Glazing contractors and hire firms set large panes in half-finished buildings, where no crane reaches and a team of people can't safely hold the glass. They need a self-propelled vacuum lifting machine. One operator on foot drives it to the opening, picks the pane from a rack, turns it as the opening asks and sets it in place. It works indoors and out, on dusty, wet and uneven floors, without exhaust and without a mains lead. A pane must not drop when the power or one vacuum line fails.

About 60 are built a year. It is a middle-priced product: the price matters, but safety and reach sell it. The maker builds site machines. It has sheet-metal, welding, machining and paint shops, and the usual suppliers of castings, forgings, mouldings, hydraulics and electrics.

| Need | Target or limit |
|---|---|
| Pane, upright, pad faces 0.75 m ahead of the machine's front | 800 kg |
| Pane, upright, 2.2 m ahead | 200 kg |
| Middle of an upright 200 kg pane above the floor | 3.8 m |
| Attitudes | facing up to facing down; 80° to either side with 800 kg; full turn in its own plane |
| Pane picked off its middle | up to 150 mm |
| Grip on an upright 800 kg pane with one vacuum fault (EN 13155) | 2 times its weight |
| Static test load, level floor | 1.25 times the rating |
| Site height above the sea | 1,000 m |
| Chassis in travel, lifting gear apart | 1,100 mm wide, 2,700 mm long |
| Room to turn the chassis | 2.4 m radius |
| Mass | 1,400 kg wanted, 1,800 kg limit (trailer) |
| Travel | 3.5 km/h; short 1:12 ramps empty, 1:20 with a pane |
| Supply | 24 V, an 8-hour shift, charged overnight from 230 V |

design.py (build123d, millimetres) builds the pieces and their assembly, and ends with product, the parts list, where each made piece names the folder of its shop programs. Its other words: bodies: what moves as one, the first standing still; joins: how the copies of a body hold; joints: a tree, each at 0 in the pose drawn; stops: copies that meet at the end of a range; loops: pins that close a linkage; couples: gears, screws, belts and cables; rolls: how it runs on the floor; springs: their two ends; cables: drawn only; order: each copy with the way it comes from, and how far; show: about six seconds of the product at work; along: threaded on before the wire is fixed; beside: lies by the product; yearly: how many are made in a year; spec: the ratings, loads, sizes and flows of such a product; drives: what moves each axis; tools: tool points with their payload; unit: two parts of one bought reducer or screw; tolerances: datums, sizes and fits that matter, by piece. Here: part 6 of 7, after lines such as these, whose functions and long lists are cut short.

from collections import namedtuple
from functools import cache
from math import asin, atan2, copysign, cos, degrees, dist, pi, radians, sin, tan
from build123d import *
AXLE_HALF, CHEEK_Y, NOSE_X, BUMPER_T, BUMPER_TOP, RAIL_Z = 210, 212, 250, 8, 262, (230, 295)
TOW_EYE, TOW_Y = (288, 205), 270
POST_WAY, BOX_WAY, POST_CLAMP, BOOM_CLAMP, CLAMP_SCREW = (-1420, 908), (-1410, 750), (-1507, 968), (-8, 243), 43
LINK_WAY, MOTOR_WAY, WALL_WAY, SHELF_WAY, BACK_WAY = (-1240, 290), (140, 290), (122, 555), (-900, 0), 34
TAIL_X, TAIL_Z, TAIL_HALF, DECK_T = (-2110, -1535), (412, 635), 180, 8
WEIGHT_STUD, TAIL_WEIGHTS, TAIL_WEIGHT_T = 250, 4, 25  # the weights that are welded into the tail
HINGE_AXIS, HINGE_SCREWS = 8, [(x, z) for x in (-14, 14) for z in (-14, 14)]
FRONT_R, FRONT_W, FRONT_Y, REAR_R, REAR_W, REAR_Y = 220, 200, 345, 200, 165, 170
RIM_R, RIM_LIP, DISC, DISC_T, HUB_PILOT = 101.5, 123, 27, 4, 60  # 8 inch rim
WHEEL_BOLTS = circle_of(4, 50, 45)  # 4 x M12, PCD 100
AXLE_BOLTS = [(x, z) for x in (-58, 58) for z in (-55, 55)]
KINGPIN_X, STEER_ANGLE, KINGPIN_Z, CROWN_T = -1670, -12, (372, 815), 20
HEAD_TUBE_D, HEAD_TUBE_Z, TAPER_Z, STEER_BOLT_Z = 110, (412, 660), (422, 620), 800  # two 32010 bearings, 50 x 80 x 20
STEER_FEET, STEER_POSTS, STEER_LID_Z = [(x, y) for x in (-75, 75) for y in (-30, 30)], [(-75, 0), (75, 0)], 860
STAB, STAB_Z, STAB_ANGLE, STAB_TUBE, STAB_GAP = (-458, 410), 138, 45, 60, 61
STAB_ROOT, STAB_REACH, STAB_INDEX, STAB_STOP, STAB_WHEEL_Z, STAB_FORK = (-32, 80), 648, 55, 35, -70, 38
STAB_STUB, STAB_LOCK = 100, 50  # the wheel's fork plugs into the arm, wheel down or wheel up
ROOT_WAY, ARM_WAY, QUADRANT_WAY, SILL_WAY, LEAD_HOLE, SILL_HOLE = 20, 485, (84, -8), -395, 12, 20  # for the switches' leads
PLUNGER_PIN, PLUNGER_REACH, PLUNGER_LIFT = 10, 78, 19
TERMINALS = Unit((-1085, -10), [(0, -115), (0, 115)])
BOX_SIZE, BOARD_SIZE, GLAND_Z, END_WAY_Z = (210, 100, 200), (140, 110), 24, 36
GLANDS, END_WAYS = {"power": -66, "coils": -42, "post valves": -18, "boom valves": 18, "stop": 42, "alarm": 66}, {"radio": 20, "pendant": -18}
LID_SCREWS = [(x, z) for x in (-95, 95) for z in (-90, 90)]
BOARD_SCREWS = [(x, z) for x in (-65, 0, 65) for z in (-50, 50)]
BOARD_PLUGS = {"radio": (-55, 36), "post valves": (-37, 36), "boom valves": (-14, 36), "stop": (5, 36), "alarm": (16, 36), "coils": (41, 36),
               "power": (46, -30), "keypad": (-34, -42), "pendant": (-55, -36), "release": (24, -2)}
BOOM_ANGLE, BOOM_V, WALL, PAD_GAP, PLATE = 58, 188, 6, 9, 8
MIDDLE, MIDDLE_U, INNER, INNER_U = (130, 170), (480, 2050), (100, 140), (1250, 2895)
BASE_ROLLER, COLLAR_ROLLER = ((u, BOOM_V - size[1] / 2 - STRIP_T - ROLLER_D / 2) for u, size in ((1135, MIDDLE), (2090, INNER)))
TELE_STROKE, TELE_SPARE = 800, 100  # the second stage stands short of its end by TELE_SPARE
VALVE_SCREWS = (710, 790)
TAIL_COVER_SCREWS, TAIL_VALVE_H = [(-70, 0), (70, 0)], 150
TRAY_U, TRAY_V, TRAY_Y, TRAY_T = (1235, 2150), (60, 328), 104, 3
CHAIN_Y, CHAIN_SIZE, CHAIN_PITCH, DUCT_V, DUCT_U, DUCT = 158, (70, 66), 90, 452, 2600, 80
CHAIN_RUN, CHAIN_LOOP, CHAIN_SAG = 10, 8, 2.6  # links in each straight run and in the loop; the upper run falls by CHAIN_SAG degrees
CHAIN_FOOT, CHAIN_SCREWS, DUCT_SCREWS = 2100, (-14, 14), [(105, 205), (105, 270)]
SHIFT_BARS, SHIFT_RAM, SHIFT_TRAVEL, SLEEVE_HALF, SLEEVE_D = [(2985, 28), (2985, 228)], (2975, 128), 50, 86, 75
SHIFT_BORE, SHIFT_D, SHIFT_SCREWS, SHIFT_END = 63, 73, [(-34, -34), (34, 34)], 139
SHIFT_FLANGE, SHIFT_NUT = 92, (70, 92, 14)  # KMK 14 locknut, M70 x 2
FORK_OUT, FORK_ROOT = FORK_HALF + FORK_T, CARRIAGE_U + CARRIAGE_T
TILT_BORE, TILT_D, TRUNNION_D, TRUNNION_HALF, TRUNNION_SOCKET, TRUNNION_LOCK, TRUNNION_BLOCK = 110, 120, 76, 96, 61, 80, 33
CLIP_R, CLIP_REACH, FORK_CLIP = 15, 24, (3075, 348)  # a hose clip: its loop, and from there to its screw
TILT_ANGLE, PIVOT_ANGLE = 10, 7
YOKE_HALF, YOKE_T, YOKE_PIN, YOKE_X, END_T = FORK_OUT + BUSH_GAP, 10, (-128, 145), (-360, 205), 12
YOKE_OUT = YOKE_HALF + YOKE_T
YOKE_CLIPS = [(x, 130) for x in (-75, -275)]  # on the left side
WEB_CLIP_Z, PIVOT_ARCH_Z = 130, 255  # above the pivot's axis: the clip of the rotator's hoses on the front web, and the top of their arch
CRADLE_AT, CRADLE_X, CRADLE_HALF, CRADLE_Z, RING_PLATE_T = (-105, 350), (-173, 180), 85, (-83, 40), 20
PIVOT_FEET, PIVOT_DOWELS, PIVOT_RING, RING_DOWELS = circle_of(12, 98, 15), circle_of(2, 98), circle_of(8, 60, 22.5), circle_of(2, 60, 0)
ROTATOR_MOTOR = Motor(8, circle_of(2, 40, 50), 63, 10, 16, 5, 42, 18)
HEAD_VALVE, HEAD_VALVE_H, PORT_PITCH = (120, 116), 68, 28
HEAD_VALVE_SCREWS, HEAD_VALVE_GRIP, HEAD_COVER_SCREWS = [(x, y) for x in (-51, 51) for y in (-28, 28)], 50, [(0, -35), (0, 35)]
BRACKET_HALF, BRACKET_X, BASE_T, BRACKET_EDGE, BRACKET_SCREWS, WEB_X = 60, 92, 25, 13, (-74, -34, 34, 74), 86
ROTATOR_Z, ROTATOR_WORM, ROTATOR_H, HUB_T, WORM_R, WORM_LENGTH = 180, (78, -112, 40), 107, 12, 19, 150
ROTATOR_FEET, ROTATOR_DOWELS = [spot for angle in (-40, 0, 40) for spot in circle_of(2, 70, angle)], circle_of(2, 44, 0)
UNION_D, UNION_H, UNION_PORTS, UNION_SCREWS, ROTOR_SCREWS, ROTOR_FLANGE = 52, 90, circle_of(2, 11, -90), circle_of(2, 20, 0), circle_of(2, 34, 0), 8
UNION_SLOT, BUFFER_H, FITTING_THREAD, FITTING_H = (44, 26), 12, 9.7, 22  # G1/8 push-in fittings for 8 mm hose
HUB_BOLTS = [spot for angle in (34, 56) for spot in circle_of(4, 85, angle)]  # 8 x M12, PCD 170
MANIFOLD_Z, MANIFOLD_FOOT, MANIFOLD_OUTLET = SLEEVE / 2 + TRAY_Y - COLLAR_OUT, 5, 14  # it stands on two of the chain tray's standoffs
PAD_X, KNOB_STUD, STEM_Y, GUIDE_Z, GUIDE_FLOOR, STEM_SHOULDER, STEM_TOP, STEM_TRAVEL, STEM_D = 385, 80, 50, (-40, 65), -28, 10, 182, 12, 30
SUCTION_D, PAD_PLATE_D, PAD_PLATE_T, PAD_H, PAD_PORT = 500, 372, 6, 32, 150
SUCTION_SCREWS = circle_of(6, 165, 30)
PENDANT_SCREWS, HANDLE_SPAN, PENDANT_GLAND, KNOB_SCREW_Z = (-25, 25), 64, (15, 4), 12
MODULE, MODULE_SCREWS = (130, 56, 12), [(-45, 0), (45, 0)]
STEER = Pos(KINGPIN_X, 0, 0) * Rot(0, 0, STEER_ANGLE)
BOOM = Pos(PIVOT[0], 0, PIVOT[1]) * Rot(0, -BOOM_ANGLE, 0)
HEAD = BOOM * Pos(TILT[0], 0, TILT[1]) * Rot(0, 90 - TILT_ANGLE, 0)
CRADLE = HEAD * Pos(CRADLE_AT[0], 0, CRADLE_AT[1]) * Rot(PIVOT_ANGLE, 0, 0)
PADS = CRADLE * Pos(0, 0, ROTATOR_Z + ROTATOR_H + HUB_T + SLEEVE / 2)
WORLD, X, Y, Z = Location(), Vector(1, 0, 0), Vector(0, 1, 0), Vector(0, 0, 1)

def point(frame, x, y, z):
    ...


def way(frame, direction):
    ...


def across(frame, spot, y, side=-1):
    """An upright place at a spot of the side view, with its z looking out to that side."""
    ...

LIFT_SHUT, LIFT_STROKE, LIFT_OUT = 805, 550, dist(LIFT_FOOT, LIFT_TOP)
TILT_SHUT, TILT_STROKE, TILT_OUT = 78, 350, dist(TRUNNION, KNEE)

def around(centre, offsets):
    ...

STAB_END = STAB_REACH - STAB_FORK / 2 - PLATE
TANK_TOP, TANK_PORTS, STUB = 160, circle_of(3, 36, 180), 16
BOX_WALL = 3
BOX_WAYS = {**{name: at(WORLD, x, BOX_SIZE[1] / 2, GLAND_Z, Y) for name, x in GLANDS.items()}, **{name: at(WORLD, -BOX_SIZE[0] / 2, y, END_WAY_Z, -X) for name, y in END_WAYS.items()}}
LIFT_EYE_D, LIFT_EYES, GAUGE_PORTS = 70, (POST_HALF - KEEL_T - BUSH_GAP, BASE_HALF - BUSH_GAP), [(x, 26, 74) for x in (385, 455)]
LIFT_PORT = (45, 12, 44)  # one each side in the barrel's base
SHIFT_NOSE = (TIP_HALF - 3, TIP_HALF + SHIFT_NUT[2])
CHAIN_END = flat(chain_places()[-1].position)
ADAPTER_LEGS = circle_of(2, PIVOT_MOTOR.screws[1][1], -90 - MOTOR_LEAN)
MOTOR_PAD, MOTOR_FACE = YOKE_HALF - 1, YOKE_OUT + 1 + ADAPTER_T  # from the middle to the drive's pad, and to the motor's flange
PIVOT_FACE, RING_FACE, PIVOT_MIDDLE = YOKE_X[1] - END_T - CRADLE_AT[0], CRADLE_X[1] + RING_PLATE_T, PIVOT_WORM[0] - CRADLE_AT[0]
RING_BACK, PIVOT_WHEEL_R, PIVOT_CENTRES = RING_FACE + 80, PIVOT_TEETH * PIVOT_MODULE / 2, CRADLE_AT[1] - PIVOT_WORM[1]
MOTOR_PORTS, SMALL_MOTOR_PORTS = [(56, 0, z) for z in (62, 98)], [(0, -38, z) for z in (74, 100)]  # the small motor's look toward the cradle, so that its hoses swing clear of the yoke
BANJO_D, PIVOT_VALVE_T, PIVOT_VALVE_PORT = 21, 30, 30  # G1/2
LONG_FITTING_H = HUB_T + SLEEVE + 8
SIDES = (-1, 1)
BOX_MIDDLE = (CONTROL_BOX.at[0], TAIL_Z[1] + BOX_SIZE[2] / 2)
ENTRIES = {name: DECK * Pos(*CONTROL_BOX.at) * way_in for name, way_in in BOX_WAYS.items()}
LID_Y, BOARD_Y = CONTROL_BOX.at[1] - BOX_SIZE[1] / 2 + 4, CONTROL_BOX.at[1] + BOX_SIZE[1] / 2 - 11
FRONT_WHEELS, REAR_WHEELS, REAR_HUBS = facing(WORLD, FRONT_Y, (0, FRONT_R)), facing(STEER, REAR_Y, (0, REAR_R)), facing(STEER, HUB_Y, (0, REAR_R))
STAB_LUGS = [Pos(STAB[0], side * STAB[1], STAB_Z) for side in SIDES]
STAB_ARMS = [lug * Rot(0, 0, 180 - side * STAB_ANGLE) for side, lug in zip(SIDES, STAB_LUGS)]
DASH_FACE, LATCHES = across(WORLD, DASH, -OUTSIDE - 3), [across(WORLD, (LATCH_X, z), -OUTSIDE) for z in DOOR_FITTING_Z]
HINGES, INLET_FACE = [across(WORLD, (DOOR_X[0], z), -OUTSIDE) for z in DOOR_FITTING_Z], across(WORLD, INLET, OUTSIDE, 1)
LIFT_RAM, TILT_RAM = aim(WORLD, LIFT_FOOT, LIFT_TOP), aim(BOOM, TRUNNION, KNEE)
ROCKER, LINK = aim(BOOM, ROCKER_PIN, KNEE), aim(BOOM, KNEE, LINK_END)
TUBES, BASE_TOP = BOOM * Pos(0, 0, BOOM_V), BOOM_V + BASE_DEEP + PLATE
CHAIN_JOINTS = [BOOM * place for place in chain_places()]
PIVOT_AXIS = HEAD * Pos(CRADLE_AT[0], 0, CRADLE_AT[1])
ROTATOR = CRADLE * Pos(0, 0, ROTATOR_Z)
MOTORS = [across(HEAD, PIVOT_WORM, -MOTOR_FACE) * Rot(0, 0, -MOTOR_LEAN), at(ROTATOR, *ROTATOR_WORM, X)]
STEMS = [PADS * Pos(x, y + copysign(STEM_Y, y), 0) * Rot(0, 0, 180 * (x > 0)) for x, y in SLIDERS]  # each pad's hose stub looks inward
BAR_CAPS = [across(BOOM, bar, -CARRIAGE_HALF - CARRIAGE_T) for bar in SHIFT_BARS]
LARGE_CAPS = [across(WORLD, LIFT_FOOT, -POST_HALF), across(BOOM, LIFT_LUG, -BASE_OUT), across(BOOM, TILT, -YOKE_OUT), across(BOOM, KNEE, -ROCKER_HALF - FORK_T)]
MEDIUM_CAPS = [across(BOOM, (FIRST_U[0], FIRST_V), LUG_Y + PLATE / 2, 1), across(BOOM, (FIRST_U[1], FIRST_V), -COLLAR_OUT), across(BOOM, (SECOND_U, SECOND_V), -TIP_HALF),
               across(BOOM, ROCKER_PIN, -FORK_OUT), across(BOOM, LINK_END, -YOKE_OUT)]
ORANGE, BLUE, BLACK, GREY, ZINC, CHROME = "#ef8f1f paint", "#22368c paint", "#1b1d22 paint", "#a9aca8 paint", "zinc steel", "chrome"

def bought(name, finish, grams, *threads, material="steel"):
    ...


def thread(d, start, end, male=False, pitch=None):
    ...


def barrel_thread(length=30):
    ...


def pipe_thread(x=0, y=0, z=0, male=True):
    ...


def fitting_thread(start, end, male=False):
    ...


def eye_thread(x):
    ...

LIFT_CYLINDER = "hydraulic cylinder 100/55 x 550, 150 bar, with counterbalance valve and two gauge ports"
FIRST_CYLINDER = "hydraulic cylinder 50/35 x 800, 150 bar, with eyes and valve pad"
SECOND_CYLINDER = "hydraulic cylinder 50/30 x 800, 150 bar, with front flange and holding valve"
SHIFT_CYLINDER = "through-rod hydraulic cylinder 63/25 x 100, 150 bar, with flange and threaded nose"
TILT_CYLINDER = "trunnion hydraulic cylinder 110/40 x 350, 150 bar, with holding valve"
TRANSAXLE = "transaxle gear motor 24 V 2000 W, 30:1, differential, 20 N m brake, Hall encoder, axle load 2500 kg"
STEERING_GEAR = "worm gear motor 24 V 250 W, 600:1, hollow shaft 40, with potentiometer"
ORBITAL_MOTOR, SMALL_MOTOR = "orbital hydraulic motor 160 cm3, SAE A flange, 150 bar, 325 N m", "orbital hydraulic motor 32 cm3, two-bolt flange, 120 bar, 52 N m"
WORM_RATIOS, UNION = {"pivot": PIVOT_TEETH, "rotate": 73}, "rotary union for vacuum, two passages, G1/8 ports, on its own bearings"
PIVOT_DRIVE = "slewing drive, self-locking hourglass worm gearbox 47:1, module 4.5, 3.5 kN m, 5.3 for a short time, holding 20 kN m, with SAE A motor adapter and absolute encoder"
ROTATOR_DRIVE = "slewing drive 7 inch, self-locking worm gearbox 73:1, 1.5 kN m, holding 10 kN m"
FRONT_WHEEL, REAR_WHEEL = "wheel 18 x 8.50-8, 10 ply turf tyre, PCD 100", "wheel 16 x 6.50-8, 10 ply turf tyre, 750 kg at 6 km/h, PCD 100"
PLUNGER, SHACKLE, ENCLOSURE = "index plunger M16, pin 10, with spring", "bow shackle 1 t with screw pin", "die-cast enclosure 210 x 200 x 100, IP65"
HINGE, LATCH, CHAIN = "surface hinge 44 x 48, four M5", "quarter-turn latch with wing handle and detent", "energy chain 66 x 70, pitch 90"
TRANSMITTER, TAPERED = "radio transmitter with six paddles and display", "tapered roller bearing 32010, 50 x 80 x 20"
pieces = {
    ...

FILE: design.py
    "Boom sensor": bought("length and angle sensor 24 V, CAN, cord reel 4 m, IP67", "black plastic", 900, material="PA6"),
    "Vacuum sensor": bought("twin vacuum transducer 24 V, CAN, -1 to 0 bar, with inclinometer, IP67", "black plastic", 160, material="PA6"),
    "Chassis inclinometer": bought("two-axis inclinometer 24 V, CAN, 15 degrees, to 0.1, IP67", "black plastic", 110, material="PA6"),
    "Stabiliser switch": bought("flush inductive switch 24 V, 40 x 26 x 12, range 4, IP68", "black plastic", 25, material="PA6"),
    "Release button": bought("guarded push button, one make contact 24 V 3 A, IP67", "orange plastic", 30, barrel_thread(), material="PA6"),
    "Rotary union": bought(UNION, "aluminium", 400, *[thread(5, (x, y, BUFFER_H), (x, y, BUFFER_H + 10)) for x, y in UNION_SCREWS],
                           *[fitting_thread((x, y, -BASE_T), (x, y, 8 - BASE_T)) for x, y in UNION_PORTS], material="aluminium"),
    "Union rotor": bought(UNION, "stainless steel", 400, *[fitting_thread((x, y, ROTATOR_H), (x, y, ROTATOR_H - 8)) for x, y in UNION_PORTS]),
    "Union buffer": bought("rubber buffer 14 x 12 with steel stud and nut M5", "black rubber", 6, thread(5, (0, 0, BUFFER_H), (0, 0, BUFFER_H + 8), True), thread(5, (0, 0, 0), (0, 0, 6)), material="rubber NR"),
    **{name: bought(f"push-in fitting G1/8 for 8 mm hose, {high} long", CHROME, grams, fitting_thread((0, 0, 0), (0, 0, -6), True), material="brass")
       for name, high, grams in (("Union fitting", FITTING_H, 14), ("Rotor fitting", LONG_FITTING_H, 70))},
    "Pivot holding valve": bought("double counterbalance valve with cross-line relief at 130 bar, for an orbital motor's ports", ZINC, 950),
    "Banjo bolt": bought("banjo bolt G1/2 with bonded seals", ZINC, 90, thread(BANJO_D, (0, 0, -PIVOT_VALVE_T + 3), (0, 0, -PIVOT_VALVE_T - 12), True, 1.814)),
    "Hose clip": bought("rubber-lined hose clip 26, M6", ZINC, 20),
    "Shift barrel nut": bought("self-locking locknut KMK 14, M70 x 2", "steel", 280, thread(SHIFT_NUT[0], (0, 0, 0), (0, 0, SHIFT_NUT[2]), pitch=2)),
    **{name: bought("dowel pin with pulling thread ISO 8735, 12 x 30", "steel", 24) for name in ("Pivot dowel", "Bracket dowel")},
    "Box gland": bought("cable gland M16 x 1.5, for 5 to 10 mm, IP68", "black plastic", 8, thread(16, (0, 0, 0), (0, 0, -8), True, 1.5), material="PA6"),
    "Pendant socket": bought("bulkhead socket M16 x 1.5 with locking plug, 8 poles, 5 A, IP67", CHROME, 50, thread(16, (0, 0, 0), (0, 0, -10), True, 1.5), material="brass"),
    "Fork lock pin": bought("ball-lock pin 12 x 60", "stainless steel", 90),
    "Slider nut": bought("weld nut DIN 929 M12", BLACK, 14, thread(12, (0, 0, 0), (0, 0, 10))),
    "Rotator diamond pin": bought("hardened diamond locating pin 10 x 40", "steel", 21),
    "Hub diamond pin": bought("hardened diamond locating pin 10 x 24", "steel", 12),
    "Pivot diamond pin": bought("hardened diamond locating pin 12 x 30, with pulling thread M6", "steel", 18),
    "Ring diamond pin": bought("hardened diamond locating pin 12 x 40", "steel", 28),
    "Shift shim": bought("shim ring DIN 988, 13 x 24", "steel", 3),
    "Inboard bearing inner": bought("sealed ball bearing 6207, 35 x 72 x 17", "steel", 110),
    "Inboard bearing outer": bought("sealed ball bearing 6207, 35 x 72 x 17", "steel", 180),
    "Kingpin top seal": bought("shaft seal 60 x 80 x 7", "black rubber", 25, material="rubber NBR"),
    "Battery glide": bought("self-adhesive nylon glide strip 40 x 1, 240 long", "white plastic", 11, material="PA6"),
    "Battery pull": bought("webbing strap 25 with buckle and hand loop", "black fabric", 70, material="PET"),
    "Shackle": bought(SHACKLE, ZINC, 130, thread(12, (0, 0, -9), (0, 0, -19))),
    "Shackle pin": bought(SHACKLE, "red paint", 50, thread(12, (0, 0, -9), (0, 0, -19), True)),
    "Door hinge": bought(HINGE, ZINC, 50, *[thread(5, (x, y, 0), (x, y, 7)) for x, y in HINGE_SCREWS[:2]]),
    "Door leaf": bought(HINGE, ZINC, 45, *[thread(5, (x, y, 0), (x, y, 7)) for x, y in HINGE_SCREWS[2:]]),
    "Door latch": bought(LATCH, CHROME, 40, barrel_thread(15.8)),
    "Latch handle": bought(LATCH, CHROME, 70, thread(6, (0, 0, -18.8), (0, 0, -4))),
    "Mains inlet": bought("mains inlet 230 V 6 A with fuse and earth, IP67", "black plastic", 40, barrel_thread(), material="PA6"),
    "Terminal block": bought("terminal block, 36 ways, 40 A, with fuses of 30 A, 15 A and twice 5 A", "#8d9194 plastic", 260, material="PA6"),
    "Hose clamp": bought("hose bundle clamp 60 x 28, M6", ZINC, 60),
    "Latch cam": bought("latch cam 48, cranked, with ramps", ZINC, 25),
    "Panel nut": bought("panel nut M22 x 1.5", "black plastic", 3, thread(22, (0, 0, 0), (0, 0, 6), pitch=1.5), material="PA6"),
    "Vacuum gauge": bought("vacuum gauge 50, -1 to 0 bar", "#34363a plastic", 110, barrel_thread()),
    "Battery meter": bought("battery meter 24 V", "black plastic", 30, barrel_thread(), material="ABS"),
    "Key switch": bought("key switch 24 V 6 A: off, pendant, radio", CHROME, 70, barrel_thread()),
    "Isolator": bought("two-pole battery isolator 48 V, 300 A and 40 A, with an auxiliary contact", "black plastic", 260, barrel_thread(), material="PA6"),
    "Stop button": bought("emergency stop button, two break contacts 24 V 6 A", "#b3161b plastic", 80, barrel_thread(45), material="PA6"),
    "Vacuum alarm": bought("lamp and sounder 24 V 0.5 W with back-up cell and arming input, sounds when its supply stops", "orange plastic", 25, barrel_thread(), material="PC"),
    "Transaxle": bought(TRANSAXLE, BLACK, 46000, *[thread(12, (x, side * AXLE_HALF, z), (x, side * (AXLE_HALF - 16), z)) for side in SIDES for x, z in AXLE_BOLTS]),
    "Drive hub": bought(TRANSAXLE, BLACK, 3200, *[thread(12, (x, y, FRONT_Y + DISC), (x, y, FRONT_Y + DISC - 14)) for x, y in WHEEL_BOLTS]),
    "Front rim": bought(FRONT_WHEEL, "#9c9fa1 paint", 3600),
    "Front tyre": bought(FRONT_WHEEL, "black rubber", 6500, material="rubber NR"),
    "Rear rim": bought(REAR_WHEEL, "#9c9fa1 paint", 2900),
    "Rear tyre": bought(REAR_WHEEL, "black rubber", 4800, material="rubber NR"),
    "Kingpin bearing cone": bought(TAPERED, "steel", 230),
    "Kingpin bearing cup": bought(TAPERED, "steel", 140),
    "Kingpin seal": bought("shaft seal 60 x 80 x 7", "black rubber", 25, material="rubber NBR"),
    "Kingpin nut": bought("self-locking locknut KMK 9, M45 x 1.5", "steel", 120, thread(45, (0, 0, 0), (0, 0, 10), pitch=1.5)),
    "Steering gear": bought(STEERING_GEAR, BLACK, 11000, *[thread(6, (x, y, STEER_LID_Z - TAIL_Z[1]), (x, y, STEER_LID_Z - TAIL_Z[1] - 14)) for x, y in STEER_POSTS]),
    "Steering sleeve": bought(STEERING_GEAR, "steel", 1500),

    "Plunger body": bought(PLUNGER, ZINC, 90, thread(16, (0, 0, 0), (0, 0, -18), True)),
    "Plunger pin": bought(PLUNGER, "blackened steel", 110),
    "Battery": bought("AGM battery 12 V 200 Ah", "#3a3c40 plastic", 58000, material="PP"),
    "Battery foam": bought("self-adhesive foam strip 30 x 3, 100 long", "black rubber", 2, material="EPDM foam"),
    "Vacuum tank": bought("vacuum reserve tank 2 l", "aluminium", 900, *[pipe_thread(x, y, TANK_TOP, False) for x, y in TANK_PORTS], material="aluminium"),
    "Check valve": bought("check valve 1/4 NPT", "brass", 60, pipe_thread(), material="brass"),
    "Vacuum switch": bought("vacuum switch 24 V, set to -0.8 bar", "#c9c4c0 plastic", 150, pipe_thread()),
    "Release valve": bought("3/2 solenoid valve 24 V 6 W, open to the tank at rest", "black plastic", 220, pipe_thread(), material="brass"),
    "Vacuum pump": bought("diaphragm vacuum pump 24 V 70 W, 30 l/min, -0.88 bar", "aluminium", 2400, material="aluminium"),
    "Vacuum filter": bought("in-line bowl filter with bracket, for 8 mm hose", "clear", 120, material="PC"),
    "Power pack": bought("hydraulic power pack 24 V 3000 W, 10 l/min, 150 bar, 8 l tank, relief valve, return filter", BLACK, 29000),
    "Traction controller": bought("traction and steering controller 24 V 200 A, CAN", "#26282c plastic", 1900, material="aluminium"),
    "Charger": bought("battery charger 230 V to 24 V 25 A", "aluminium", 3000, material="aluminium"),
    "Contactor": bought("contactor 24 V 250 A, coil 12 W", "#26282c plastic", 640, material="PA6"),
    "Main fuse": bought("fuse 250 A in holder", "red plastic", 150, material="PA6"),
    "Lift valve block": bought("proportional valve block 24 V, CAN, inlet and lift sections", "blackened steel", 7500),
    "Telescope valve block": bought("proportional valve block 24 V, CAN, two sections", ZINC, 5500, *[thread(6, (x, y + 25, TAIL_VALVE_H), (x, y + 25, TAIL_VALVE_H - 14)) for x, y in TAIL_COVER_SCREWS]),
    "Head valve block": bought("proportional cartridge valve block 24 V, CAN, four sections, cross-line relief at 120 bar on the fourth", ZINC, 4800, *[thread(6, (x, y, HEAD_VALVE_H), (x, y, HEAD_VALVE_H - 14)) for x, y in HEAD_COVER_SCREWS]),
    "Radio receiver": bought("radio receiver 24 V 3 W, CAN, with stop relay", "black plastic", 600, material="PA6"),
    "Control box": bought(ENCLOSURE, BLACK, 1500, *[thread(5, (x, 4 - BOX_SIZE[1] / 2, BOX_SIZE[2] / 2 + z), (x, 18 - BOX_SIZE[1] / 2, BOX_SIZE[2] / 2 + z)) for x, z in LID_SCREWS],
                          *[thread(3, (x, BOX_SIZE[1] / 2 - 11, BOX_SIZE[2] / 2 + z), (x, BOX_SIZE[1] / 2 - 3, BOX_SIZE[2] / 2 + z)) for x, z in BOARD_SCREWS],
                          *[thread(16, way_in.position, point(way_in, 0, 0, -BOX_WALL), pitch=1.5) for way_in in BOX_WAYS.values()], material="aluminium"),
    "Control lid": bought(ENCLOSURE, BLACK, 450, material="aluminium"),
    "Keypad": bought("self-adhesive membrane keypad, five keys", "#1b84c8 plastic", 30, material="PET"),
    "Lift barrel": bought(LIFT_CYLINDER, BLACK, 18000, eye_thread(0), *[thread(13.5, port, Vector(port) - 12 * Y, pitch=1.41) for port in GAUGE_PORTS]),
    "Lift rod": bought(LIFT_CYLINDER, CHROME, 18000, eye_thread(LIFT_OUT)),
    "First telescope barrel": bought(FIRST_CYLINDER, BLACK, 7500, *[thread(6, (x, 0, 38), (x, 0, 27)) for x in VALVE_SCREWS]),
    "First telescope rod": bought(FIRST_CYLINDER, CHROME, 7800),
    "Holding valve": bought("double holding valve with feed pipe, 150 bar", ZINC, 1500),
    "Second telescope barrel": bought(SECOND_CYLINDER, BLACK, 8000),
    "Second telescope rod": bought(SECOND_CYLINDER, CHROME, 5900),
    "Shift barrel": bought(SHIFT_CYLINDER, BLACK, 2500, thread(SHIFT_NUT[0], (0, 0, -SHIFT_NOSE[0]), (0, 0, -SHIFT_NOSE[1]), True, 2)),
    "Shift rod": bought(SHIFT_CYLINDER, CHROME, 1450, *[thread(12, (0, 0, side * SHIFT_END), (0, 0, side * (SHIFT_END - 24))) for side in SIDES]),
    "Tilt barrel": bought(TILT_CYLINDER, BLACK, 11500, *[thread(8, (0, side * TRUNNION_LOCK, -20), (0, side * TRUNNION_LOCK, -TRUNNION_BLOCK)) for side in SIDES]),
    "Tilt rod": bought(TILT_CYLINDER, CHROME, 7800, eye_thread(TILT_OUT)),
    "Hydraulic coupler": bought("hydraulic quick coupler on a block with a foot for two M6", "blackened steel", 300),
    "Handbook tube": bought("document tube 72 x 365", "#27303a plastic", 320, material="HDPE"),
    "Lower chain": bought(CHAIN, "#303138 plastic", 1300, *[thread(6, (0, y, CHAIN_SIZE[1] / 2), (0, y, CHAIN_SIZE[1] / 2 - 12)) for y in CHAIN_SCREWS], material="PA6"),
    "Chain link": bought(CHAIN, "#303138 plastic", 125, material="PA6"),
    "Upper chain": bought(CHAIN, "#303138 plastic", 1260, *[thread(8, (CHAIN_RUN * CHAIN_PITCH, side * 36.9, 0), (CHAIN_RUN * CHAIN_PITCH, side * 27, 0)) for side in SIDES], material="PA6"),
    "Pivot drive": bought(PIVOT_DRIVE, BLACK, 11400, *[thread(12, (PIVOT_FACE, y, z), (PIVOT_FACE - 21, y, z)) for y, z in PIVOT_FEET],
                          *[thread(12, (x, -MOTOR_PAD, z), (x, 21 - MOTOR_PAD, z)) for x, z in around((PIVOT_MIDDLE, -PIVOT_CENTRES), ADAPTER_LEGS)]),
    "Pivot ring": bought(PIVOT_DRIVE, "blackened steel", 12800),
    "Motor adapter": bought(PIVOT_DRIVE, BLACK, 500),
    "Rotator": bought(ROTATOR_DRIVE, BLACK, 14000, *[thread(12, (x, y, 0), (x, y, 22)) for x, y in ROTATOR_FEET],
                      *[thread(8, (ROTATOR_WORM[0], y, z), (ROTATOR_WORM[0] - 18, y, z)) for y, z in around(ROTATOR_WORM[1:], ROTATOR_MOTOR.screws)]),
    "Rotator ring": bought(ROTATOR_DRIVE, "blackened steel", 8000, *[thread(12, (x, y, ROTATOR_H), (x, y, ROTATOR_H - 22)) for x, y in HUB_BOLTS]),
    "Pivot worm": bought(PIVOT_DRIVE, "steel", 3100),
    "Rotator worm": bought(ROTATOR_DRIVE, "steel", 1200),
    "Orbital motor": bought(ORBITAL_MOTOR, BLACK, 5200, *[thread(BANJO_D, port, Vector(port) - 15 * X, pitch=1.814) for port in MOTOR_PORTS]),
    "Motor shaft": bought(ORBITAL_MOTOR, "steel", 1000),
    "Rotator motor": bought(SMALL_MOTOR, BLACK, 2100),
    "Rotator motor shaft": bought(SMALL_MOTOR, "steel", 300),
    "Slider knob": bought("star knob 50 with stud M12 x 80", "black plastic", 110, thread(12, (0, 0, 0), (0, 0, -KNOB_STUD), True)),
    "Suction pad": bought("suction pad 500, EPDM on aluminium", "#2c2e38 rubber", 5300, *[thread(8, (x, y, 0), (x, y, 14)) for x, y in SUCTION_SCREWS], material="aluminium"),
    "Vacuum manifold": bought("two-circuit vacuum manifold, two push-in inlets, six outlets", "#3a3c40 paint", 450, material="aluminium"),
    "Pendant handle": bought("bow handle 64, M4", CHROME, 35, *[thread(4, (side * HANDLE_SPAN / 2, 0, 0), (side * HANDLE_SPAN / 2, 0, 10)) for side in SIDES]),
    "Speed potentiometer": bought("potentiometer 10k, M7 bush", ZINC, 12, thread(7, (0, 0, -3), (0, 0, 4), True, 0.75)),
    "Axis toggle": bought("toggle switch, sprung to the middle, 24 V 3 A", CHROME, 5, thread(6, (0, 0, -3), (0, 0, 5), True, 0.75)),
    "Pendant switch": bought("latching on-off push switch 24 V 5 A", "black plastic", 3, thread(7, (0, 0, -3), (0, 0, 4), True, 0.75), material="PA6"),
    "Toggle nut": bought("panel nut M6 x 0.75", ZINC, 0.6, thread(6, (0, 0, 0), (0, 0, 2), pitch=0.75)),
    "Bush nut": bought("panel nut M7 x 0.75", ZINC, 0.7, thread(7, (0, 0, 0), (0, 0, 2), pitch=0.75)),
    "Speed knob": bought("knob 34, aluminium, for a 6 mm shaft", "aluminium", 25, thread(4, (3, 0, KNOB_SCREW_Z), (14, 0, KNOB_SCREW_Z)), material="aluminium"),
    "Gland nut": bought("gland lock nut M12 x 1.5", "black plastic", 1, thread(12, (0, 0, 0), (0, 0, 4), pitch=1.5), material="PA6"),
    "Input module": bought("potted CANopen controller module 24 V, 16 inputs, lamp driver", "black plastic", 120, *[thread(3, (x, y, 0), (x, y, 9)) for x, y in MODULE_SCREWS], material="PA6"),
    "Radio transmitter": bought(TRANSMITTER, "#d8231f plastic", 1300, material="PA6"),
    "Radio panel": bought(TRANSMITTER, "#c4c4cb plastic", 200, material="PC"),
    "Radio paddles": bought(TRANSMITTER, "black plastic", 300, material="PA6"),
}


def copies(names):
    """The copies in a text: "Pin, Cap-3..5" stands for Pin-1, Cap-3, Cap-4 and Cap-5."""
    found = []
    for item in names.split(", "):
        name, _, span = item.partition("-")
        first, _, last = (span or "1").partition("..")
        found += [f"{name}-{k}" for k in range(int(first), int(last or first) + 1)]
    return found


def run(name, k, count):
    """The k-th lot of count copies."""
    return f"{name}-{count * (k - 1) + 1}..{count * k}"


def xyz(vector):
    return [round(value, 6) for value in Vector(vector)]


def end_cap(size, k):
    """A pin's cap and its screw."""
    before = {"Bar": [], "Large": BAR_CAPS, "Medium": BAR_CAPS + LARGE_CAPS, "Small": BAR_CAPS + LARGE_CAPS + MEDIUM_CAPS}[size]
    return f"{size} cap-{k}", f"Cap screw with thread lock-{len(before) + k}"


def capped(size, *numbers):
    return ", ".join(name for k in numbers for name in end_cap(size, k))


def joined(how, name, others):
    return [[one, other, how] for one in copies(name) for other in copies(others)]


def welds(*seams):
    return [join for name, others in seams for join in joined("weld", name, others)]


def hinge(name, parent, child, place, axis, span=None, **more):
    return {"name": name, "type": "hinge", "on": parent, "moves": child, "at": xyz(place.position), "axis": xyz(axis), **({"range": list(span)} if span else {}), **more}


def slide(name, parent, child, place, axis, span, **more):
    return {**hinge(name, parent, child, place, axis, span, **more), "type": "slide"}


def put(names, direction=Z, travel=400):
    """Copies that go in together, from that direction."""
    return {"put": [names] if names[0] == "@" else copies(names), "from": xyz(direction), "travel": travel}


def singly(names, direction=Z, travel=400):
    return [put(name, direction, travel) for name in copies(names)]


def sides(name, count=1, direction=Y, travel=400, first=1):
    """The right lot from the right, then the left lot from the left."""
    return [put(f"{name}-{first + count * k}..{first + count * k + count - 1}", side * direction, travel) for k, side in enumerate(SIDES)]


def winding(names, *moves):
    return {"put": [names] if names[0] == "@" else copies(names), "path": [xyz(move) for move in moves]}


def group(name, first, *steps):
    return {"group": name, "steps": [{"put": [first] if first[0] == "@" else copies(first)}, *steps]}


def pinned(name, size, k, direction=Y):
    """A pin from one side, its cap and screw from the other."""
    return [put(name, direction), *[put(piece, -direction, 60) for piece in end_cap(size, k)]]


U, V, HX, HZ, CY, CZ, SY = way(BOOM, X), way(BOOM, Z), way(HEAD, X), way(HEAD, Z), way(CRADLE, Y), way(CRADLE, Z), way(STEER, Y)
HANDS, SIX, LOOP_LINKS = list(zip((1, 2), ("right", "left"), SIDES)), range(1, 7), range(1, CHAIN_LOOP + 1)

bodies = {
    "frame": ["Floor-1"],
    **{f"{hand} front wheel": copies(f"Drive hub-{k}, Front rim-{k}, Front tyre-{k}, {run('Wheel bolt', k, 4)}") for k, hand, _ in HANDS},
    "fork": copies("Kingpin, Fork crown, Fork leg-1..2, Rear axle, Hub bearing inner-1..2, Inboard bearing inner-1..2, Hub spacer-1..2, Kingpin bearing cone-1..2, Kingpin spacer, Kingpin nut, Steering sleeve, Steering bolt, Steering nut, "
                   + capped("Small", 3, 4)),
    **{f"{hand} rear wheel": copies(f"Rear hub-{k}, Hub bearing outer-{k}, Inboard bearing outer-{k}, Rear rim-{k}, Rear tyre-{k}, {run('Wheel bolt', k + 2, 4)}") for k, hand, _ in HANDS},
    **{f"{hand} stabiliser": copies(f"Stabiliser root-{k}, Stabiliser arm-{k}, Stop screw-{k}, Plunger body-{k}, Switch packer-{k}, Stabiliser switch-{k + 2}, {run('Switch screw', k + 2, 2)}, Arm grommet-{k}")
       for k, hand, _ in HANDS},
    **{f"{hand} wheel fork": copies(f"Wheel stub-{k}, {run('Wheel cheek', k, 2)}, Wheel bridge-{k}, Stabiliser bolt-{k}, Stabiliser nut-{k}") for k, hand, _ in HANDS},
    **{f"{hand} fork pin": [f"Fork lock pin-{k}"] for k, hand, _ in HANDS},
    **{f"{hand} plunger": [f"Plunger pin-{k}"] for k, hand, _ in HANDS},
    **{f"{hand} stabiliser wheel": [f"Stabiliser wheel-{k}"] for k, hand, _ in HANDS},
    **{f"{hand} shackle": copies(f"Shackle-{k}, Shackle pin-{k}") for k, hand, _ in HANDS},
    "door": copies("Door, Door leaf-1..2, Hinge screw-3..4, Hinge screw-7..8, Door latch-1..2, Panel nut-6..7"),
    **{f"latch {k}": copies(f"Latch handle-{k}, Latch cam-{k}, Cam screw-{k}") for k in (1, 2)},
    "base boom": copies("Right base side, Left base side, Base top, Base bottom, Base end, Pivot doubler-1..2, Anchor lug, Boom pin, Pin keeper, Keeper screw-1..2, Cap screw with thread lock-24, "
                        "Lift rod pin, Base roller pin, Base wear pad-1..5, Wear pad plate-1..5, Wear pad screw-1..20, Pad shim-1..5, Grease nipple-1..5, Telescope valve block, Tail valve screw-1..4, Tail cover, "
                        "Cover screw-3..4, Hydraulic coupler-1..2, Coupler screw-1..4, Hose clamp-2, Clamp screw-2, Hose guard, Guard screw-1..3, Handbook tube, Handbook tube screw-1..2, First telescope rod, Anchor pin, "
                        f"Mouth slide-1..2, Mouth shim-1..2, Boom sensor, Reel screw-1..2, Pin lock screw-1, Pin lock screw-3, {capped('Large', 2)}, {capped('Medium', 1)}, {capped('Small', 5)}"),
    "lift barrel": copies("Lift barrel, Head bush-6..7, Grease nipple-17, Load sensor-1..2"),
    "lift rod": copies("Lift rod, Head bush-8..9, Grease nipple-18"),
    "base roller": copies("Base roller, Roller bush-1..2"),
    "middle boom": copies("Middle tube, Middle strip, Strip screw-1..3, Middle tail plate, Tail slide-1..8, Slide shim-1..8, Slide screw-1..16, Collar packer-1..2, Mouth slide-3..4, Mouth shim-3..4, "
                          "Pad shim-6..10, Right collar side, Left collar side, Collar top, Collar bottom, Collar lug, Collar bridge, Collar roller pin, Collar wear pad-1..5, "
                          "Wear pad plate-6..10, Wear pad screw-21..40, Grease nipple-6..10, First telescope barrel, Holding valve, Holding valve screw-1..2, Collar pin, Second telescope barrel, Barrel screw-1..2, "
                          f"Chain tray, Tray standoff-1..4, Tray screw-1..4, Lower chain, Chain screw-1..2, {capped('Medium', 2)}, {capped('Small', 6)}"),
    **{f"chain link {k}": [f"Chain link-{k}"] for k in LOOP_LINKS},
    "collar roller": copies("Collar roller, Roller bush-3..4"),
    "inner boom": copies("Inner tube, Inner strip, Strip screw-4..6, Inner tail plate, Tail slide-9..16, Slide shim-9..16, Slide screw-17..32, "
                         "Second telescope rod, Tip pin, Upper chain, Chain duct, Duct post, Duct screw-1..2, Chain end screw-1..2, Tip flange, Tip cheek-1..2, Shift sleeve-1..2, "
                         f"Boom bush-3..6, Grease nipple-12..13, Shift barrel, Shift barrel nut, Shift barrel screw-1..2, {capped('Medium', 3)}"),
    "carriage": copies("Carriage plate, Carriage lug-1..2, Carriage fork-1..2, Carriage gusset-1..4, Lug rib-1..4, Tilt boss, Grease nipple-14, Head bush-1..2, Shift rod, Shift rod screw-1..2, Shift bar-1..2, Shift shim-1..2, "
                       f"Trunnion boss-1..2, Head bush-4..5, Trunnion cover-1..2, Trunnion screw-1..6, Grease nipple-19..20, Rocker pin, Hose clip-1, Clamp screw-3, {capped('Bar', 1, 2)}, {capped('Medium', 4)}"),
    "tilt barrel": copies("Tilt barrel, Trunnion pin-1..2, Journal screw-1..2"),
    "tilt rod": copies("Tilt rod, Head bush-10..11, Grease nipple-21"),
    "rocker": copies(f"Rocker plate-1..2, Rocker boss, Grease nipple-15, Link bush-1..2, Knee pin, Pin lock screw-5, {capped('Large', 4)}"),
    "link": copies("Tilt link-1..2, Link bush-3..4, Knee bush-1..2, Link tie, Tie bolt-1..2"),
    "yoke": copies("Yoke side-1..2, Yoke floor, Yoke pin end, Yoke drive end, Tilt pin, Link pin, Link boss-1..2, Cradle pin, Cradle pin screw-1..3, Pivot drive, Pivot drive screw-1..12, Pivot dowel, Pivot diamond pin, "
                   "Yoke belly, Small cap-13, Blanking screw-1, Pin lock screw-4, Motor adapter, Orbital motor, Motor screw-1..2, Pivot holding valve, Banjo bolt-1..2, Hose clip-2..3, Clamp screw-4..5, "
                   f"Head valve block, Head valve screw-1..4, Head guard, Cover screw-5..6, {capped('Large', 3)}, {capped('Medium', 5)}"),
    "cradle": copies("Cradle channel, Small cap-14, Blanking screw-2, Cradle pin end, Cradle drive end, Cradle boss, Head bush-3, Pivot ring, Pivot ring screw-1..8, Rotator bracket-1..2, Rotator base, Bracket screw-1..8, Rotator, "
                     "Rotator screw-1..6, Rotator dowel, Rotator diamond pin, Rotator motor, Rotator motor screw-1..2, Cradle floor, Ring dowel, Ring diamond pin, Bracket web-1..2, Bracket shim-1..2, Bracket dowel-1..2, "
                     "Rotary union, Union buffer-1..2, Union fitting-1..2, Union screw-1..2, Vacuum sensor, Sensor screw-1..2, Hose clip-4, Clamp screw-6"),
    "pivot rotor": copies("Motor shaft, Pivot worm"),
    "rotate rotor": copies("Rotator motor shaft, Rotator worm"),
    "pad frame": copies("Rotator ring, Hub plate, Hub screw-1..8, Hub sleeve, Hub socket-1..2, Spine, Cross sleeve-1..2, Cross socket-1..4, Outer arm-1..4, Middle arm-1..2, Spine bolt-1..4, "
                        "Spine nut-1..4, Arm bolt-1..6, Arm nut-1..6, Pad slider-1..6, Slider knob-1..6, Slider nut-1..6, Stem guide-1..6, Stem spring-1..6, Vacuum manifold, Manifold screw-1..2, Union rotor, Rotor screw-1..2, "
                        "Rotor fitting-1..2, Tray standoff-5..6, Hub dowel, Hub diamond pin"),
    **{f"pad {k}": copies(f"Pad stem-{k}, Suction plate-{k}, Stem washer-{k}, Stem bolt-{k}, Suction pad-{k}, {run('Suction screw', k, 6)}, {capped('Small', 6 + k)}") for k in SIX},
}

# Each weldment is bored and coated before its bushes go in. Bushes without a nipple, and the kingpin's bearings, are packed with grease.
joins = [
    *welds(("Floor", "Keel plate-1..2, Side frame-1..2, Bulkhead, Cross tube, Axle cheek-1..2"), ("Keel plate-1..2", "Post front, Post back, Keel back, Post apron, Post boss, Bulkhead, Pack seat, Tail floor, Tail deck"),
           ("Side frame-1..2", "Bulkhead, Cross tube, Hoop"), ("Cross tube", "Bulkhead, Upright socket-1..2, Axle cheek-1..2, Quadrant-1..2, Stabiliser lug-1..2"), ("Axle cheek-1..2", "Bulkhead, Bulkhead rail, Bumper, Nose rail"),
           ("Bulkhead", "Bulkhead rail"), ("Bumper", "Tow lug-1..2"),
           ("Upright socket-1", "Socket boss-1..2"), ("Upright socket-2", "Socket boss-3..4"),
           ("Weight hanger-1..2", f"Tail floor, Tail deck, Tail wall, Tail weight-1..{TAIL_WEIGHTS}"), ("Head tube", "Tail floor, Tail deck"), ("Post box back, Post box front", "Post box, Keel plate-1"),
           *[seam for k in (1, 2) for seam in ((f"Side frame-{k}", f"Rear wall-{k}, Quadrant-{k}, Stabiliser lug-{k}"), (f"Keel plate-{k}", f"Rear wall-{k}"),
                                                (f"Battery tray-{k}", f"Keel plate-{k}, Side frame-{k}, {run('Battery cleat', k, 2)}"))]),
    *welds(("Nose ridge", "Right shoulder, Left shoulder"), ("Right shoulder", "Right nose side"), ("Left shoulder", "Left nose side"), ("Nose face", "Nose ridge, Right nose side, Left nose side")),
    *welds(("Fork crown", "Kingpin, Fork leg-1..2"), ("Rear axle", "Fork leg-1..2")),
    *[join for k in (1, 2) for join in welds((f"Stabiliser arm-{k}", f"Stabiliser root-{k}, Switch packer-{k}"), (f"Wheel stub-{k}", f"Wheel cheek-{2 * k - 1}"), (f"Wheel bridge-{k}", run("Wheel cheek", k, 2)))],
    *welds(("Right base side, Left base side", "Base top, Base bottom, Base end"), ("Right base side", "Pivot doubler-1"), ("Left base side", "Pivot doubler-2"), ("Base top", "Anchor lug")),
    *welds(("Middle tube", "Right collar side, Left collar side, Collar top, Collar bottom"), ("Collar top", "Right collar side, Left collar side, Collar lug, Collar bridge"), ("Collar lug", "Collar bridge"),
           ("Middle tube", "Middle tail plate"), ("Right collar side", "Collar packer-1"), ("Left collar side", "Collar packer-2")),
    *welds(("Inner tube", "Inner tail plate"), ("Tip flange", "Inner tube, Tip cheek-1..2"), ("Tip cheek-1..2", "Shift sleeve-1..2"), ("Chain duct", "Duct post")),
    *welds(*[(f"Carriage lug-{k}", run("Lug rib", k, 2)) for k in (1, 2)]),
    *welds(("Carriage plate", "Carriage lug-1..2, Carriage fork-1..2, Carriage gusset-1..4"), *[(f"Carriage fork-{k}", f"{run('Carriage gusset', k, 2)}, Trunnion boss-{k}") for k in (1, 2)],
           ("Tilt boss", "Carriage fork-1..2"), ("Rocker boss", "Rocker plate-1..2")),
    *welds(("Yoke side-1..2", "Yoke floor, Yoke belly, Yoke pin end, Yoke drive end"), *[(f"Yoke side-{k}", f"Link boss-{k}") for k in (1, 2)]),
    *welds(("Cradle channel", "Cradle floor, Cradle pin end, Cradle drive end, Rotator bracket-1..2, Bracket web-1..2"), ("Cradle pin end", "Cradle boss"),
           ("Cradle floor", "Cradle pin end, Cradle drive end"), ("Rotator bracket-1..2", "Bracket web-1..2")),
    *welds(("Hub sleeve", "Hub plate, Hub socket-1..2"), *[(f"Cross sleeve-{k}", run("Cross socket", k, 2)) for k in (1, 2)], *[(f"Pad slider-{k}", f"Stem guide-{k}, Slider nut-{k}") for k in SIX]),
    *[join for seat, bushes in (("Post boss", "Boom bush-1..2"), ("Base roller", "Roller bush-1..2"), ("Collar roller", "Roller bush-3..4"), ("Shift sleeve-1", "Boom bush-3..4"),
                                ("Shift sleeve-2", "Boom bush-5..6"), ("Tilt boss", "Head bush-1..2"), ("Cradle boss", "Head bush-3"), ("Rocker boss", "Link bush-1..2"),
                                ("Tilt link-1", "Link bush-3, Knee bush-1"), ("Tilt link-2", "Link bush-4, Knee bush-2"), ("Rear hub-1", "Hub bearing outer-1, Inboard bearing outer-1"),
                                ("Rear hub-2", "Hub bearing outer-2, Inboard bearing outer-2"), ("Head tube", "Kingpin bearing cup-1..2, Kingpin seal, Kingpin top seal"), ("Kingpin", "Kingpin bearing cone-1"),
                                ("Trunnion boss-1", "Head bush-4"), ("Trunnion boss-2", "Head bush-5"), ("Lift barrel", "Head bush-6..7"), ("Lift rod", "Head bush-8..9"), ("Tilt rod", "Head bush-10..11"),
                                ("Yoke drive end", "Pivot dowel, Pivot diamond pin"), ("Cradle drive end", "Ring dowel, Ring diamond pin"), ("Rotator base", "Rotator dowel, Rotator diamond pin, Bracket dowel-1..2"),
                                ("Hub plate", "Hub dowel, Hub diamond pin"))
      for join in joined("press", seat, bushes)],
    *[join for wall, grommets in (("Keel plate-1", "Keel grommet-1..3"), ("Keel plate-2", "Keel grommet-4"), ("Bulkhead", "Shelf grommet-2"), ("Shelf", "Shelf grommet-1"), ("Rear wall-1", "Wall grommet-1"),
                                  ("Rear wall-2", "Wall grommet-2"), ("Post back", "Post grommet"), *[(f"Side frame-{k}", f"Sill grommet-{k}") for k in (1, 2)],
                                  *[(f"Stabiliser arm-{k}", f"Arm grommet-{k}") for k in (1, 2)]) for join in joined("snap", grommets, wall)],
    *[[f"Battery foam-{5 * k - 4 + n}", under, "glue"] for k, cleats in ((1, (2, 1)), (2, (3, 4)))
      for n, under in enumerate((*[f"Battery cleat-{cleat}" for cleat in cleats], f"Keel plate-{k}", f"Battery strap-{k}", f"Battery strap-{k}"))],
    *[join for k in (1, 2) for join in joined("glue", run("Battery glide", k, 2), f"Battery tray-{k}") + joined("tie", f"Battery pull-{k}", f"Battery-{k}")],
    ["Keypad-1", "Control lid-1", "glue"], ["Pendant lamp-1", "Pendant case-1", "glue"],
]

# The tilt's 145 degrees are what rocker and links give until the pivot drive nears the tip; with the lift, the pads face from straight up to straight down
LIFT_RANGE, TILT_RANGE, PIVOT_RANGE, STEER_RANGE = (-73, 2), (-120, 25), (-90 - PIVOT_ANGLE, 90 - PIVOT_ANGLE), (-90 - STEER_ANGLE, 90 - STEER_ANGLE)
FORK_PIN_LIFT = STAB_TUBE + 15
SLIDES = [  # name, fixed and moving body, place, direction, range, and the two copies that meet at its ends
    ("lift ram", "lift barrel", "lift rod", LIFT_RAM, X, (LIFT_SHUT - LIFT_OUT, LIFT_SHUT + LIFT_STROKE - LIFT_OUT), "Lift barrel, Lift rod"),
    ("first telescope", "base boom", "middle boom", TUBES, X, (-TELE_STROKE, 0), "First telescope barrel, First telescope rod"),
    ("second telescope", "middle boom", "inner boom", TUBES, X, (TELE_SPARE - TELE_STROKE, TELE_SPARE), "Second telescope barrel, Second telescope rod"),
    ("side shift", "inner boom", "carriage", across(BOOM, SHIFT_RAM, 0, 1), Z, (-SHIFT_TRAVEL, SHIFT_TRAVEL), "Shift barrel, Shift rod"),
    ("tilt ram", "tilt barrel", "tilt rod", TILT_RAM, X, (TILT_SHUT - TILT_OUT, TILT_SHUT + TILT_STROKE - TILT_OUT), "Tilt barrel, Tilt rod"),
    *[(f"{hand} plunger", f"{hand} stabiliser", f"{hand} plunger", STAB_ARMS[k - 1] * Pos(STAB_INDEX, 0), Z, (0, PLUNGER_LIFT), f"Plunger body-{k}, Plunger pin-{k}") for k, hand, _ in HANDS],
]

joints = [
    *[hinge(f"{hand} front wheel", "frame", f"{hand} front wheel", FRONT_WHEELS[k - 1], Y) for k, hand, _ in HANDS],
    hinge("steer", "frame", "fork", STEER * Pos(0, 0, HEAD_TUBE_Z[0]), Z, STEER_RANGE),
    *[hinge(f"{hand} rear wheel", "fork", f"{hand} rear wheel", REAR_WHEELS[k - 1], SY) for k, hand, _ in HANDS],
    *[hinge(f"{hand} stabiliser", "frame", f"{hand} stabiliser", STAB_LUGS[k - 1], -side * Z, (-STAB_ANGLE, 90 - STAB_ANGLE), after={f"{hand} plunger": PLUNGER_LIFT},
            holds_by=[f"Plunger pin-{k}", f"Quadrant-{k}"]) for k, hand, side in HANDS],
    *[slide(f"{hand} fork pin", f"{hand} stabiliser", f"{hand} fork pin", STAB_ARMS[k - 1] * Pos(STAB_END - STAB_LOCK, 0), Z, (0, FORK_PIN_LIFT), comes_out=True) for k, hand, _ in HANDS],
    *[slide(f"{hand} wheel fork", f"{hand} stabiliser", f"{hand} wheel fork", STAB_ARMS[k - 1] * Pos(STAB_END, 0), way(STAB_ARMS[k - 1], X), (0, STAB_STUB + 5), comes_out=True,
            after={f"{hand} fork pin": FORK_PIN_LIFT}, holds_by=[f"Fork lock pin-{k}", f"Wheel stub-{k}"]) for k, hand, _ in HANDS],
    *[hinge(f"{hand} stabiliser wheel", f"{hand} wheel fork", f"{hand} stabiliser wheel", STAB_ARMS[k - 1] * Pos(STAB_REACH, 0, STAB_WHEEL_Z), way(STAB_ARMS[k - 1], X)) for k, hand, _ in HANDS],
    *[hinge(f"{hand} shackle", "frame", f"{hand} shackle", across(WORLD, TOW_EYE, side * TOW_Y), Y, slack=True) for _, hand, side in HANDS],
    hinge("door", "frame", "door", HINGES[0] * Pos(0, 0, HINGE_AXIS), -Z, (0, 170), after={"latch 1": 90, "latch 2": 90}, holds_by=["Latch cam-1", "Side frame-1"]),
    *[hinge(f"latch {k}", "door", f"latch {k}", LATCHES[k - 1], -Y, (0, 90), holds_by=[f"Door latch-{k}", f"Latch handle-{k}"]) for k in (1, 2)],
    hinge("lift", "frame", "base boom", BOOM, -Y, LIFT_RANGE),
    hinge("lift barrel", "frame", "lift barrel", LIFT_RAM, -Y),
    hinge("base roller", "base boom", "base roller", across(BOOM, BASE_ROLLER, 0), Y),
    *[slide(name, parent, child, place, way(place, axis), span) for name, parent, child, place, axis, span, _ in SLIDES],
    hinge("collar roller", "middle boom", "collar roller", across(BOOM, COLLAR_ROLLER, 0), Y),
    *[hinge(f"chain link {k}", f"chain link {k - 1}" if k > 1 else "middle boom", f"chain link {k}", CHAIN_JOINTS[CHAIN_RUN + k - 1], Y, (-80, 25) if k <= 3 else (-20, 85), limp=True)
      for k in LOOP_LINKS],
    hinge("tilt", "carriage", "yoke", HEAD, -Y, TILT_RANGE),
    hinge("tilt barrel", "carriage", "tilt barrel", TILT_RAM, -Y),
    hinge("rocker", "carriage", "rocker", ROCKER, -Y),
    hinge("link", "rocker", "link", LINK, -Y),
    hinge("pivot", "yoke", "cradle", PIVOT_AXIS, HX, PIVOT_RANGE),
    hinge("rotate", "cradle", "pad frame", ROTATOR, CZ),
    hinge("pivot rotor", "yoke", "pivot rotor", MOTORS[0], Y),
    hinge("rotate rotor", "cradle", "rotate rotor", MOTORS[1], HX),
    *[slide(f"pad {k}", "pad frame", f"pad {k}", STEMS[k - 1], CZ, (-STEM_TRAVEL, 0)) for k in SIX],
]

stops = [
    *[{"joint": name, "at": end, "between": copies(pair_of)} for name, *_, span, pair_of in SLIDES for end in span],
    *[{"joint": f"{hand} stabiliser", "at": end, "between": [f"Stop screw-{k}", f"Quadrant-{k}"]} for k, hand, _ in HANDS for end in (-STAB_ANGLE, 90 - STAB_ANGLE)],
    *[{"joint": f"pad {k}", "at": end, "between": [name, f"Stem guide-{k}"]} for k in SIX for end, name in ((-STEM_TRAVEL, f"Pad stem-{k}"), (0, f"Small cap-{6 + k}"))],
]


def via(body, frame, *corners, r=0):
    """Corners of a cable's way on a body; r is their radius, where it is more than the cable's least."""
    return [(body, point(frame, *corner), r) for corner in corners]


def laid(*corners, r=0):
    return via("frame", WORLD, *corners, r=r)


def legs(marks):
    return [b[1] - a[1] for a, b in zip(marks, marks[1:])]


def beside(marks, apart, aside=0):
    """The same way for a neighbour in a loom: apart to the left in the side view, and aside along y."""
    ways = [Vector(leg.X, 0, leg.Z).normalized() for leg in legs(marks)]
    mitres = [(a + b) / (1 + a.dot(b)) for a, b in zip(ways[:1] + ways, ways + ways[-1:])]
    return [(body, place + mitre.cross(Y) * apart + Y * aside, r) for (body, place, r), mitre in zip(marks, mitres)]


def cable(d, marks, finish="black rubber"):
    """A cable or hose with rounded corners. The first corner on another body is the bend that flexes."""
    steps = legs(marks)
    ways = [step.normalized() for step in steps]
    wish = [0, *[max(mark[2], 4 * d) * tan(radians(a.get_angle(b)) / 2) + d for mark, a, b in zip(marks[1:], ways, ways[1:])], 0]
    share = [min(1, (step.length - 1) / max(a + b, 1)) for step, a, b in zip(steps, wish, wish[1:])]
    through = [[marks[0][0], xyz(marks[0][1]), xyz(ways[0])]]
    for k in range(1, len(steps)):
        setback, (body, place, _) = wish[k] * min(share[k - 1], share[k]), marks[k]
        through += [[marks[k - 1][0], xyz(place - ways[k - 1] * setback), xyz(ways[k - 1])], [body, xyz(place + ways[k] * setback), xyz(ways[k])]]
    return {"d": d, "finish": finish, "through": through + [[marks[-1][0], xyz(marks[-1][1]), xyz(ways[-1])]]}


def coiled_hose(k, outlet, bow, turns, finish):
    """From the manifold to pad k, coiled along a bow."""
    radius, high, angle = 24, 100, radians(outlet)
    out, stub = Vector(cos(angle), sin(angle)), point(PADS.inverse() * STEMS[k - 1], PAD_PORT, 0, STEM_TOP + PAD_PLATE_T - 28)
    start, bow = out * 100 + Z * high, Vector(*bow, high)
    end = Vector(stub.X, stub.Y, high) - (Vector(stub.X, stub.Y, high) - bow).normalized() * 45
    through = [["pad frame", xyz(point(PADS, *(out * 40 + Z * (MANIFOLD_Z + MANIFOLD_OUTLET)))), xyz(way(PADS, out))]]
    for step in range(4 * turns + 1):
        t, turn = step / (4 * turns), step * pi / 2
        along = (bow - start) * (2 - 2 * t) + (end - bow) * (2 * t)
        side = along.normalized().cross(Z)
        place = start * (1 - t) ** 2 + bow * (2 * t * (1 - t)) + end * t ** 2 + (side * sin(turn) - Z * cos(turn)) * radius
        through.append(["pad frame", xyz(point(PADS, *place)), xyz(way(PADS, (along / (2 * pi * turns) + (side * cos(turn) + Z * sin(turn)) * radius).normalized()))])
    return {"d": 7, "finish": finish, "through": through + [[f"pad {k}", xyz(point(PADS, *stub)), xyz(CZ)]]}


def up_the_post(apart, aside=0, out=108):
    x, z, y = POST_WAY[0] - aside, POST_WAY[1] - apart, 15 + apart
    return laid((-1330, y, 500), (x, y, 700), (x, y, z), (x, -out, z))


# The loom bows out sideways between its two clamps, and straightens as the boom comes down
POST_SADDLE = laid((-1490, -98, 916), (-1565, -98, 942), r=75)
BOOM_SADDLE = via("base boom", BOOM, (-55, -104, 190), (70, -104, 213), (230, -104, 170), r=75)
ROUND_PIVOT = POST_SADDLE + laid((-1620, -305, 1025), r=75) + via("base boom", BOOM, (-80, -305, 140), r=75) + BOOM_SADDLE
GUARD_TURN = via("base boom", BOOM, (885, -104, 168), (885, -112, 300), r=55)
OUTER_LOOP = via("base boom", BOOM, (690, -112, 215), (510, -110, 285), (490, -40, 520), r=170) + via("middle boom", BOOM, (760, 130, 640), (1100, CHAIN_Y + 62, 560), r=400)
INNER_LOOP = via("base boom", BOOM, (700, -135, 220), (550, -130, 300), (545, -80, 470), r=130) + via("middle boom", BOOM, (790, -50, 560), r=300)
THROUGH_CHAIN = (via("middle boom", BOOM, (1330, CHAIN_Y + 62, 230), (1480, CHAIN_Y, 190), (CHAIN_FOOT + 110, CHAIN_Y, 190), (CHAIN_FOOT + 110, CHAIN_Y, TRAY_V[1] + CHAIN_SIZE[1] / 2), r=60)
                 + [(body, CHAIN_JOINTS[CHAIN_RUN + k].position, 60) for k, body in enumerate([*(f"chain link {n}" for n in LOOP_LINKS), "inner boom"])]
                 + via("inner boom", BOOM, (CHAIN_END[0], CHAIN_Y, DUCT_V), (INNER_U[1] + 40, CHAIN_Y, DUCT_V)))
TO_HEAD_VALVE = via("carriage", BOOM, (3150, 185, DUCT_V), r=140) + via("yoke", HEAD, (-10, 172, 20), (150, 150, 40), (243, 60, 110), r=80)
CLIP_Y, YOKE_CLIP_Z = CLIP_R + 0.5, YOKE_CLIPS[0][1] - CLIP_REACH
UNDER_YOKE = (via("yoke", HEAD, (235, -35, 130), (110, -84, 5), (40, -88, 70), (-70, -88, 55), r=60) + via("carriage", BOOM, (3270, -142, 335), r=150)
              + via("carriage", BOOM, *[(FORK_CLIP[0] + u, -FORK_OUT - CLIP_Y, FORK_CLIP[1] + CLIP_REACH) for u in (70, -45)], r=60))
# The vacuum hoses cross the tilt at its pin, where it changes their length least, and are clipped to the yoke from there on
ROUND_TILT_PIN = via("carriage", BOOM, (3150, 205, DUCT_V), r=140) + via("yoke", HEAD, (-10, 200, 5), (85, 200, 25), r=45)
ALONG_YOKE = via("yoke", HEAD, *[(x, YOKE_OUT + CLIP_Y, YOKE_CLIP_Z) for x in (75, -400)], r=45)
VACUUM_LOOP = via("yoke", HEAD, (-560, 60, 290), (-550, 30, 540), r=100) + via("cradle", CRADLE, (-345, 0, 175), r=100)


def up_the_boom(apart, aside, in_chain):
    return beside(ROUND_PIVOT, apart, aside) + beside(GUARD_TURN + OUTER_LOOP + THROUGH_CHAIN, *in_chain)

def at_plug(name, y):
    return BOX_MIDDLE[0] + BOARD_PLUGS[name][0], y, BOX_MIDDLE[1] + BOARD_PLUGS[name][1]


def from_board(plug, lane=None):
    """From a plug of the control board, out of the box by its own gland, and forward past the head tube in a lane (y, z)."""
    entry, deep = ENTRIES[plug], 79 if plug in GLANDS else 45
    inside = laid(at_plug(plug, BOARD_Y - 1.6), at_plug(plug, BOARD_Y - 68)) + via("frame", entry, (0, 0, -deep), (0, 0, -10 if plug == "pendant" else 52))
    return inside + (laid((entry.position.X + 45, *lane), (KINGPIN_X + 30, *lane)) if lane else [])


def from_head_valve(column, row):
    """Down from a port in the head valve block's lower end face."""
    x, y, z = YOKE_X[1] + 24 + PORT_PITCH * row, PORT_PITCH * (column - 1.5), CRADLE_AT[1] - HEAD_VALVE[1] / 2
    return via("yoke", HEAD, (x, y, z), (x, y, z - 90))


def over_head_valve(y):
    """Up from its upper end face, and over the pivot drive."""
    return via("yoke", HEAD, *[(YOKE_X[1] + 38, y, CRADLE_AT[1] + up) for up in (HEAD_VALVE[1] / 2, 165)], r=40)


def to_rotator_motor(side, port):
    """In a free arch over the pivot drive, down through the clip on the cradle's web, and in a U up to the motor's port. The arch takes the pivot's whole swing, and stays below the pad frame."""
    x, y, low = WEB_X + WALL / 2 + CLIP_Y + 4, 5.5 * side, CRADLE_Z[1] + 24 - 6 * side
    arch = via("yoke", HEAD, (YOKE_X[1] + 38, 14 * side, CRADLE_AT[1] + PIVOT_ARCH_Z), r=105) + via("cradle", CRADLE, (x + 50, y, PIVOT_ARCH_Z), (x, y, WEB_CLIP_Z + 40), r=60)
    return over_head_valve(14 * side)[:1] + arch + via("cradle", CRADLE, (x, y, low), (ROTATOR_WORM[0] + port[2], ROTATOR_WORM[1], low), r=45) + via("cradle", MOTORS[1], port)


def to_lift_barrel(side):
    """Through the post box, and in a bight inside the post to the barrel's base. So near the pin, the barrel's whole swing draws only 50 mm from the bight."""
    x, y, (base, aside, high) = BOX_WAY[0] - 7 * side, 7 * side - 112, LIFT_PORT
    return laid((-1563, y, 740), (x, y, 740), (x - 20, 7 * side - 20, 765)) + via("lift barrel", LIFT_RAM, (-60, aside * side, high), (base, aside * side, high))


def from_terminals(y, *corners):
    return laid((TERMINALS.at[0] + 22, y, WIRE_Z), *corners)


def below_shelf(y, z, *corners, back=14):
    """Down through the shelf's grommet, and forward between the keel plates."""
    return from_terminals(y, (SHELF_WAY[0] - back, y, WIRE_Z), (SHELF_WAY[0] - back, y, z), *corners)


def to_stabiliser(side, lane):
    """Out through the sill's grommet, in the upper or the lower lane."""
    z, y = STAB_Z + 3 * lane, side * (316 - 3 * lane)
    return below_shelf(side * 23, 232 + 6 * lane, (-497, side * 23, 232 + 6 * lane), (-497, y, 190 + 6 * lane), (SILL_WAY, y, z), (SILL_WAY, side * 374, z), back=7 + 7 * lane)
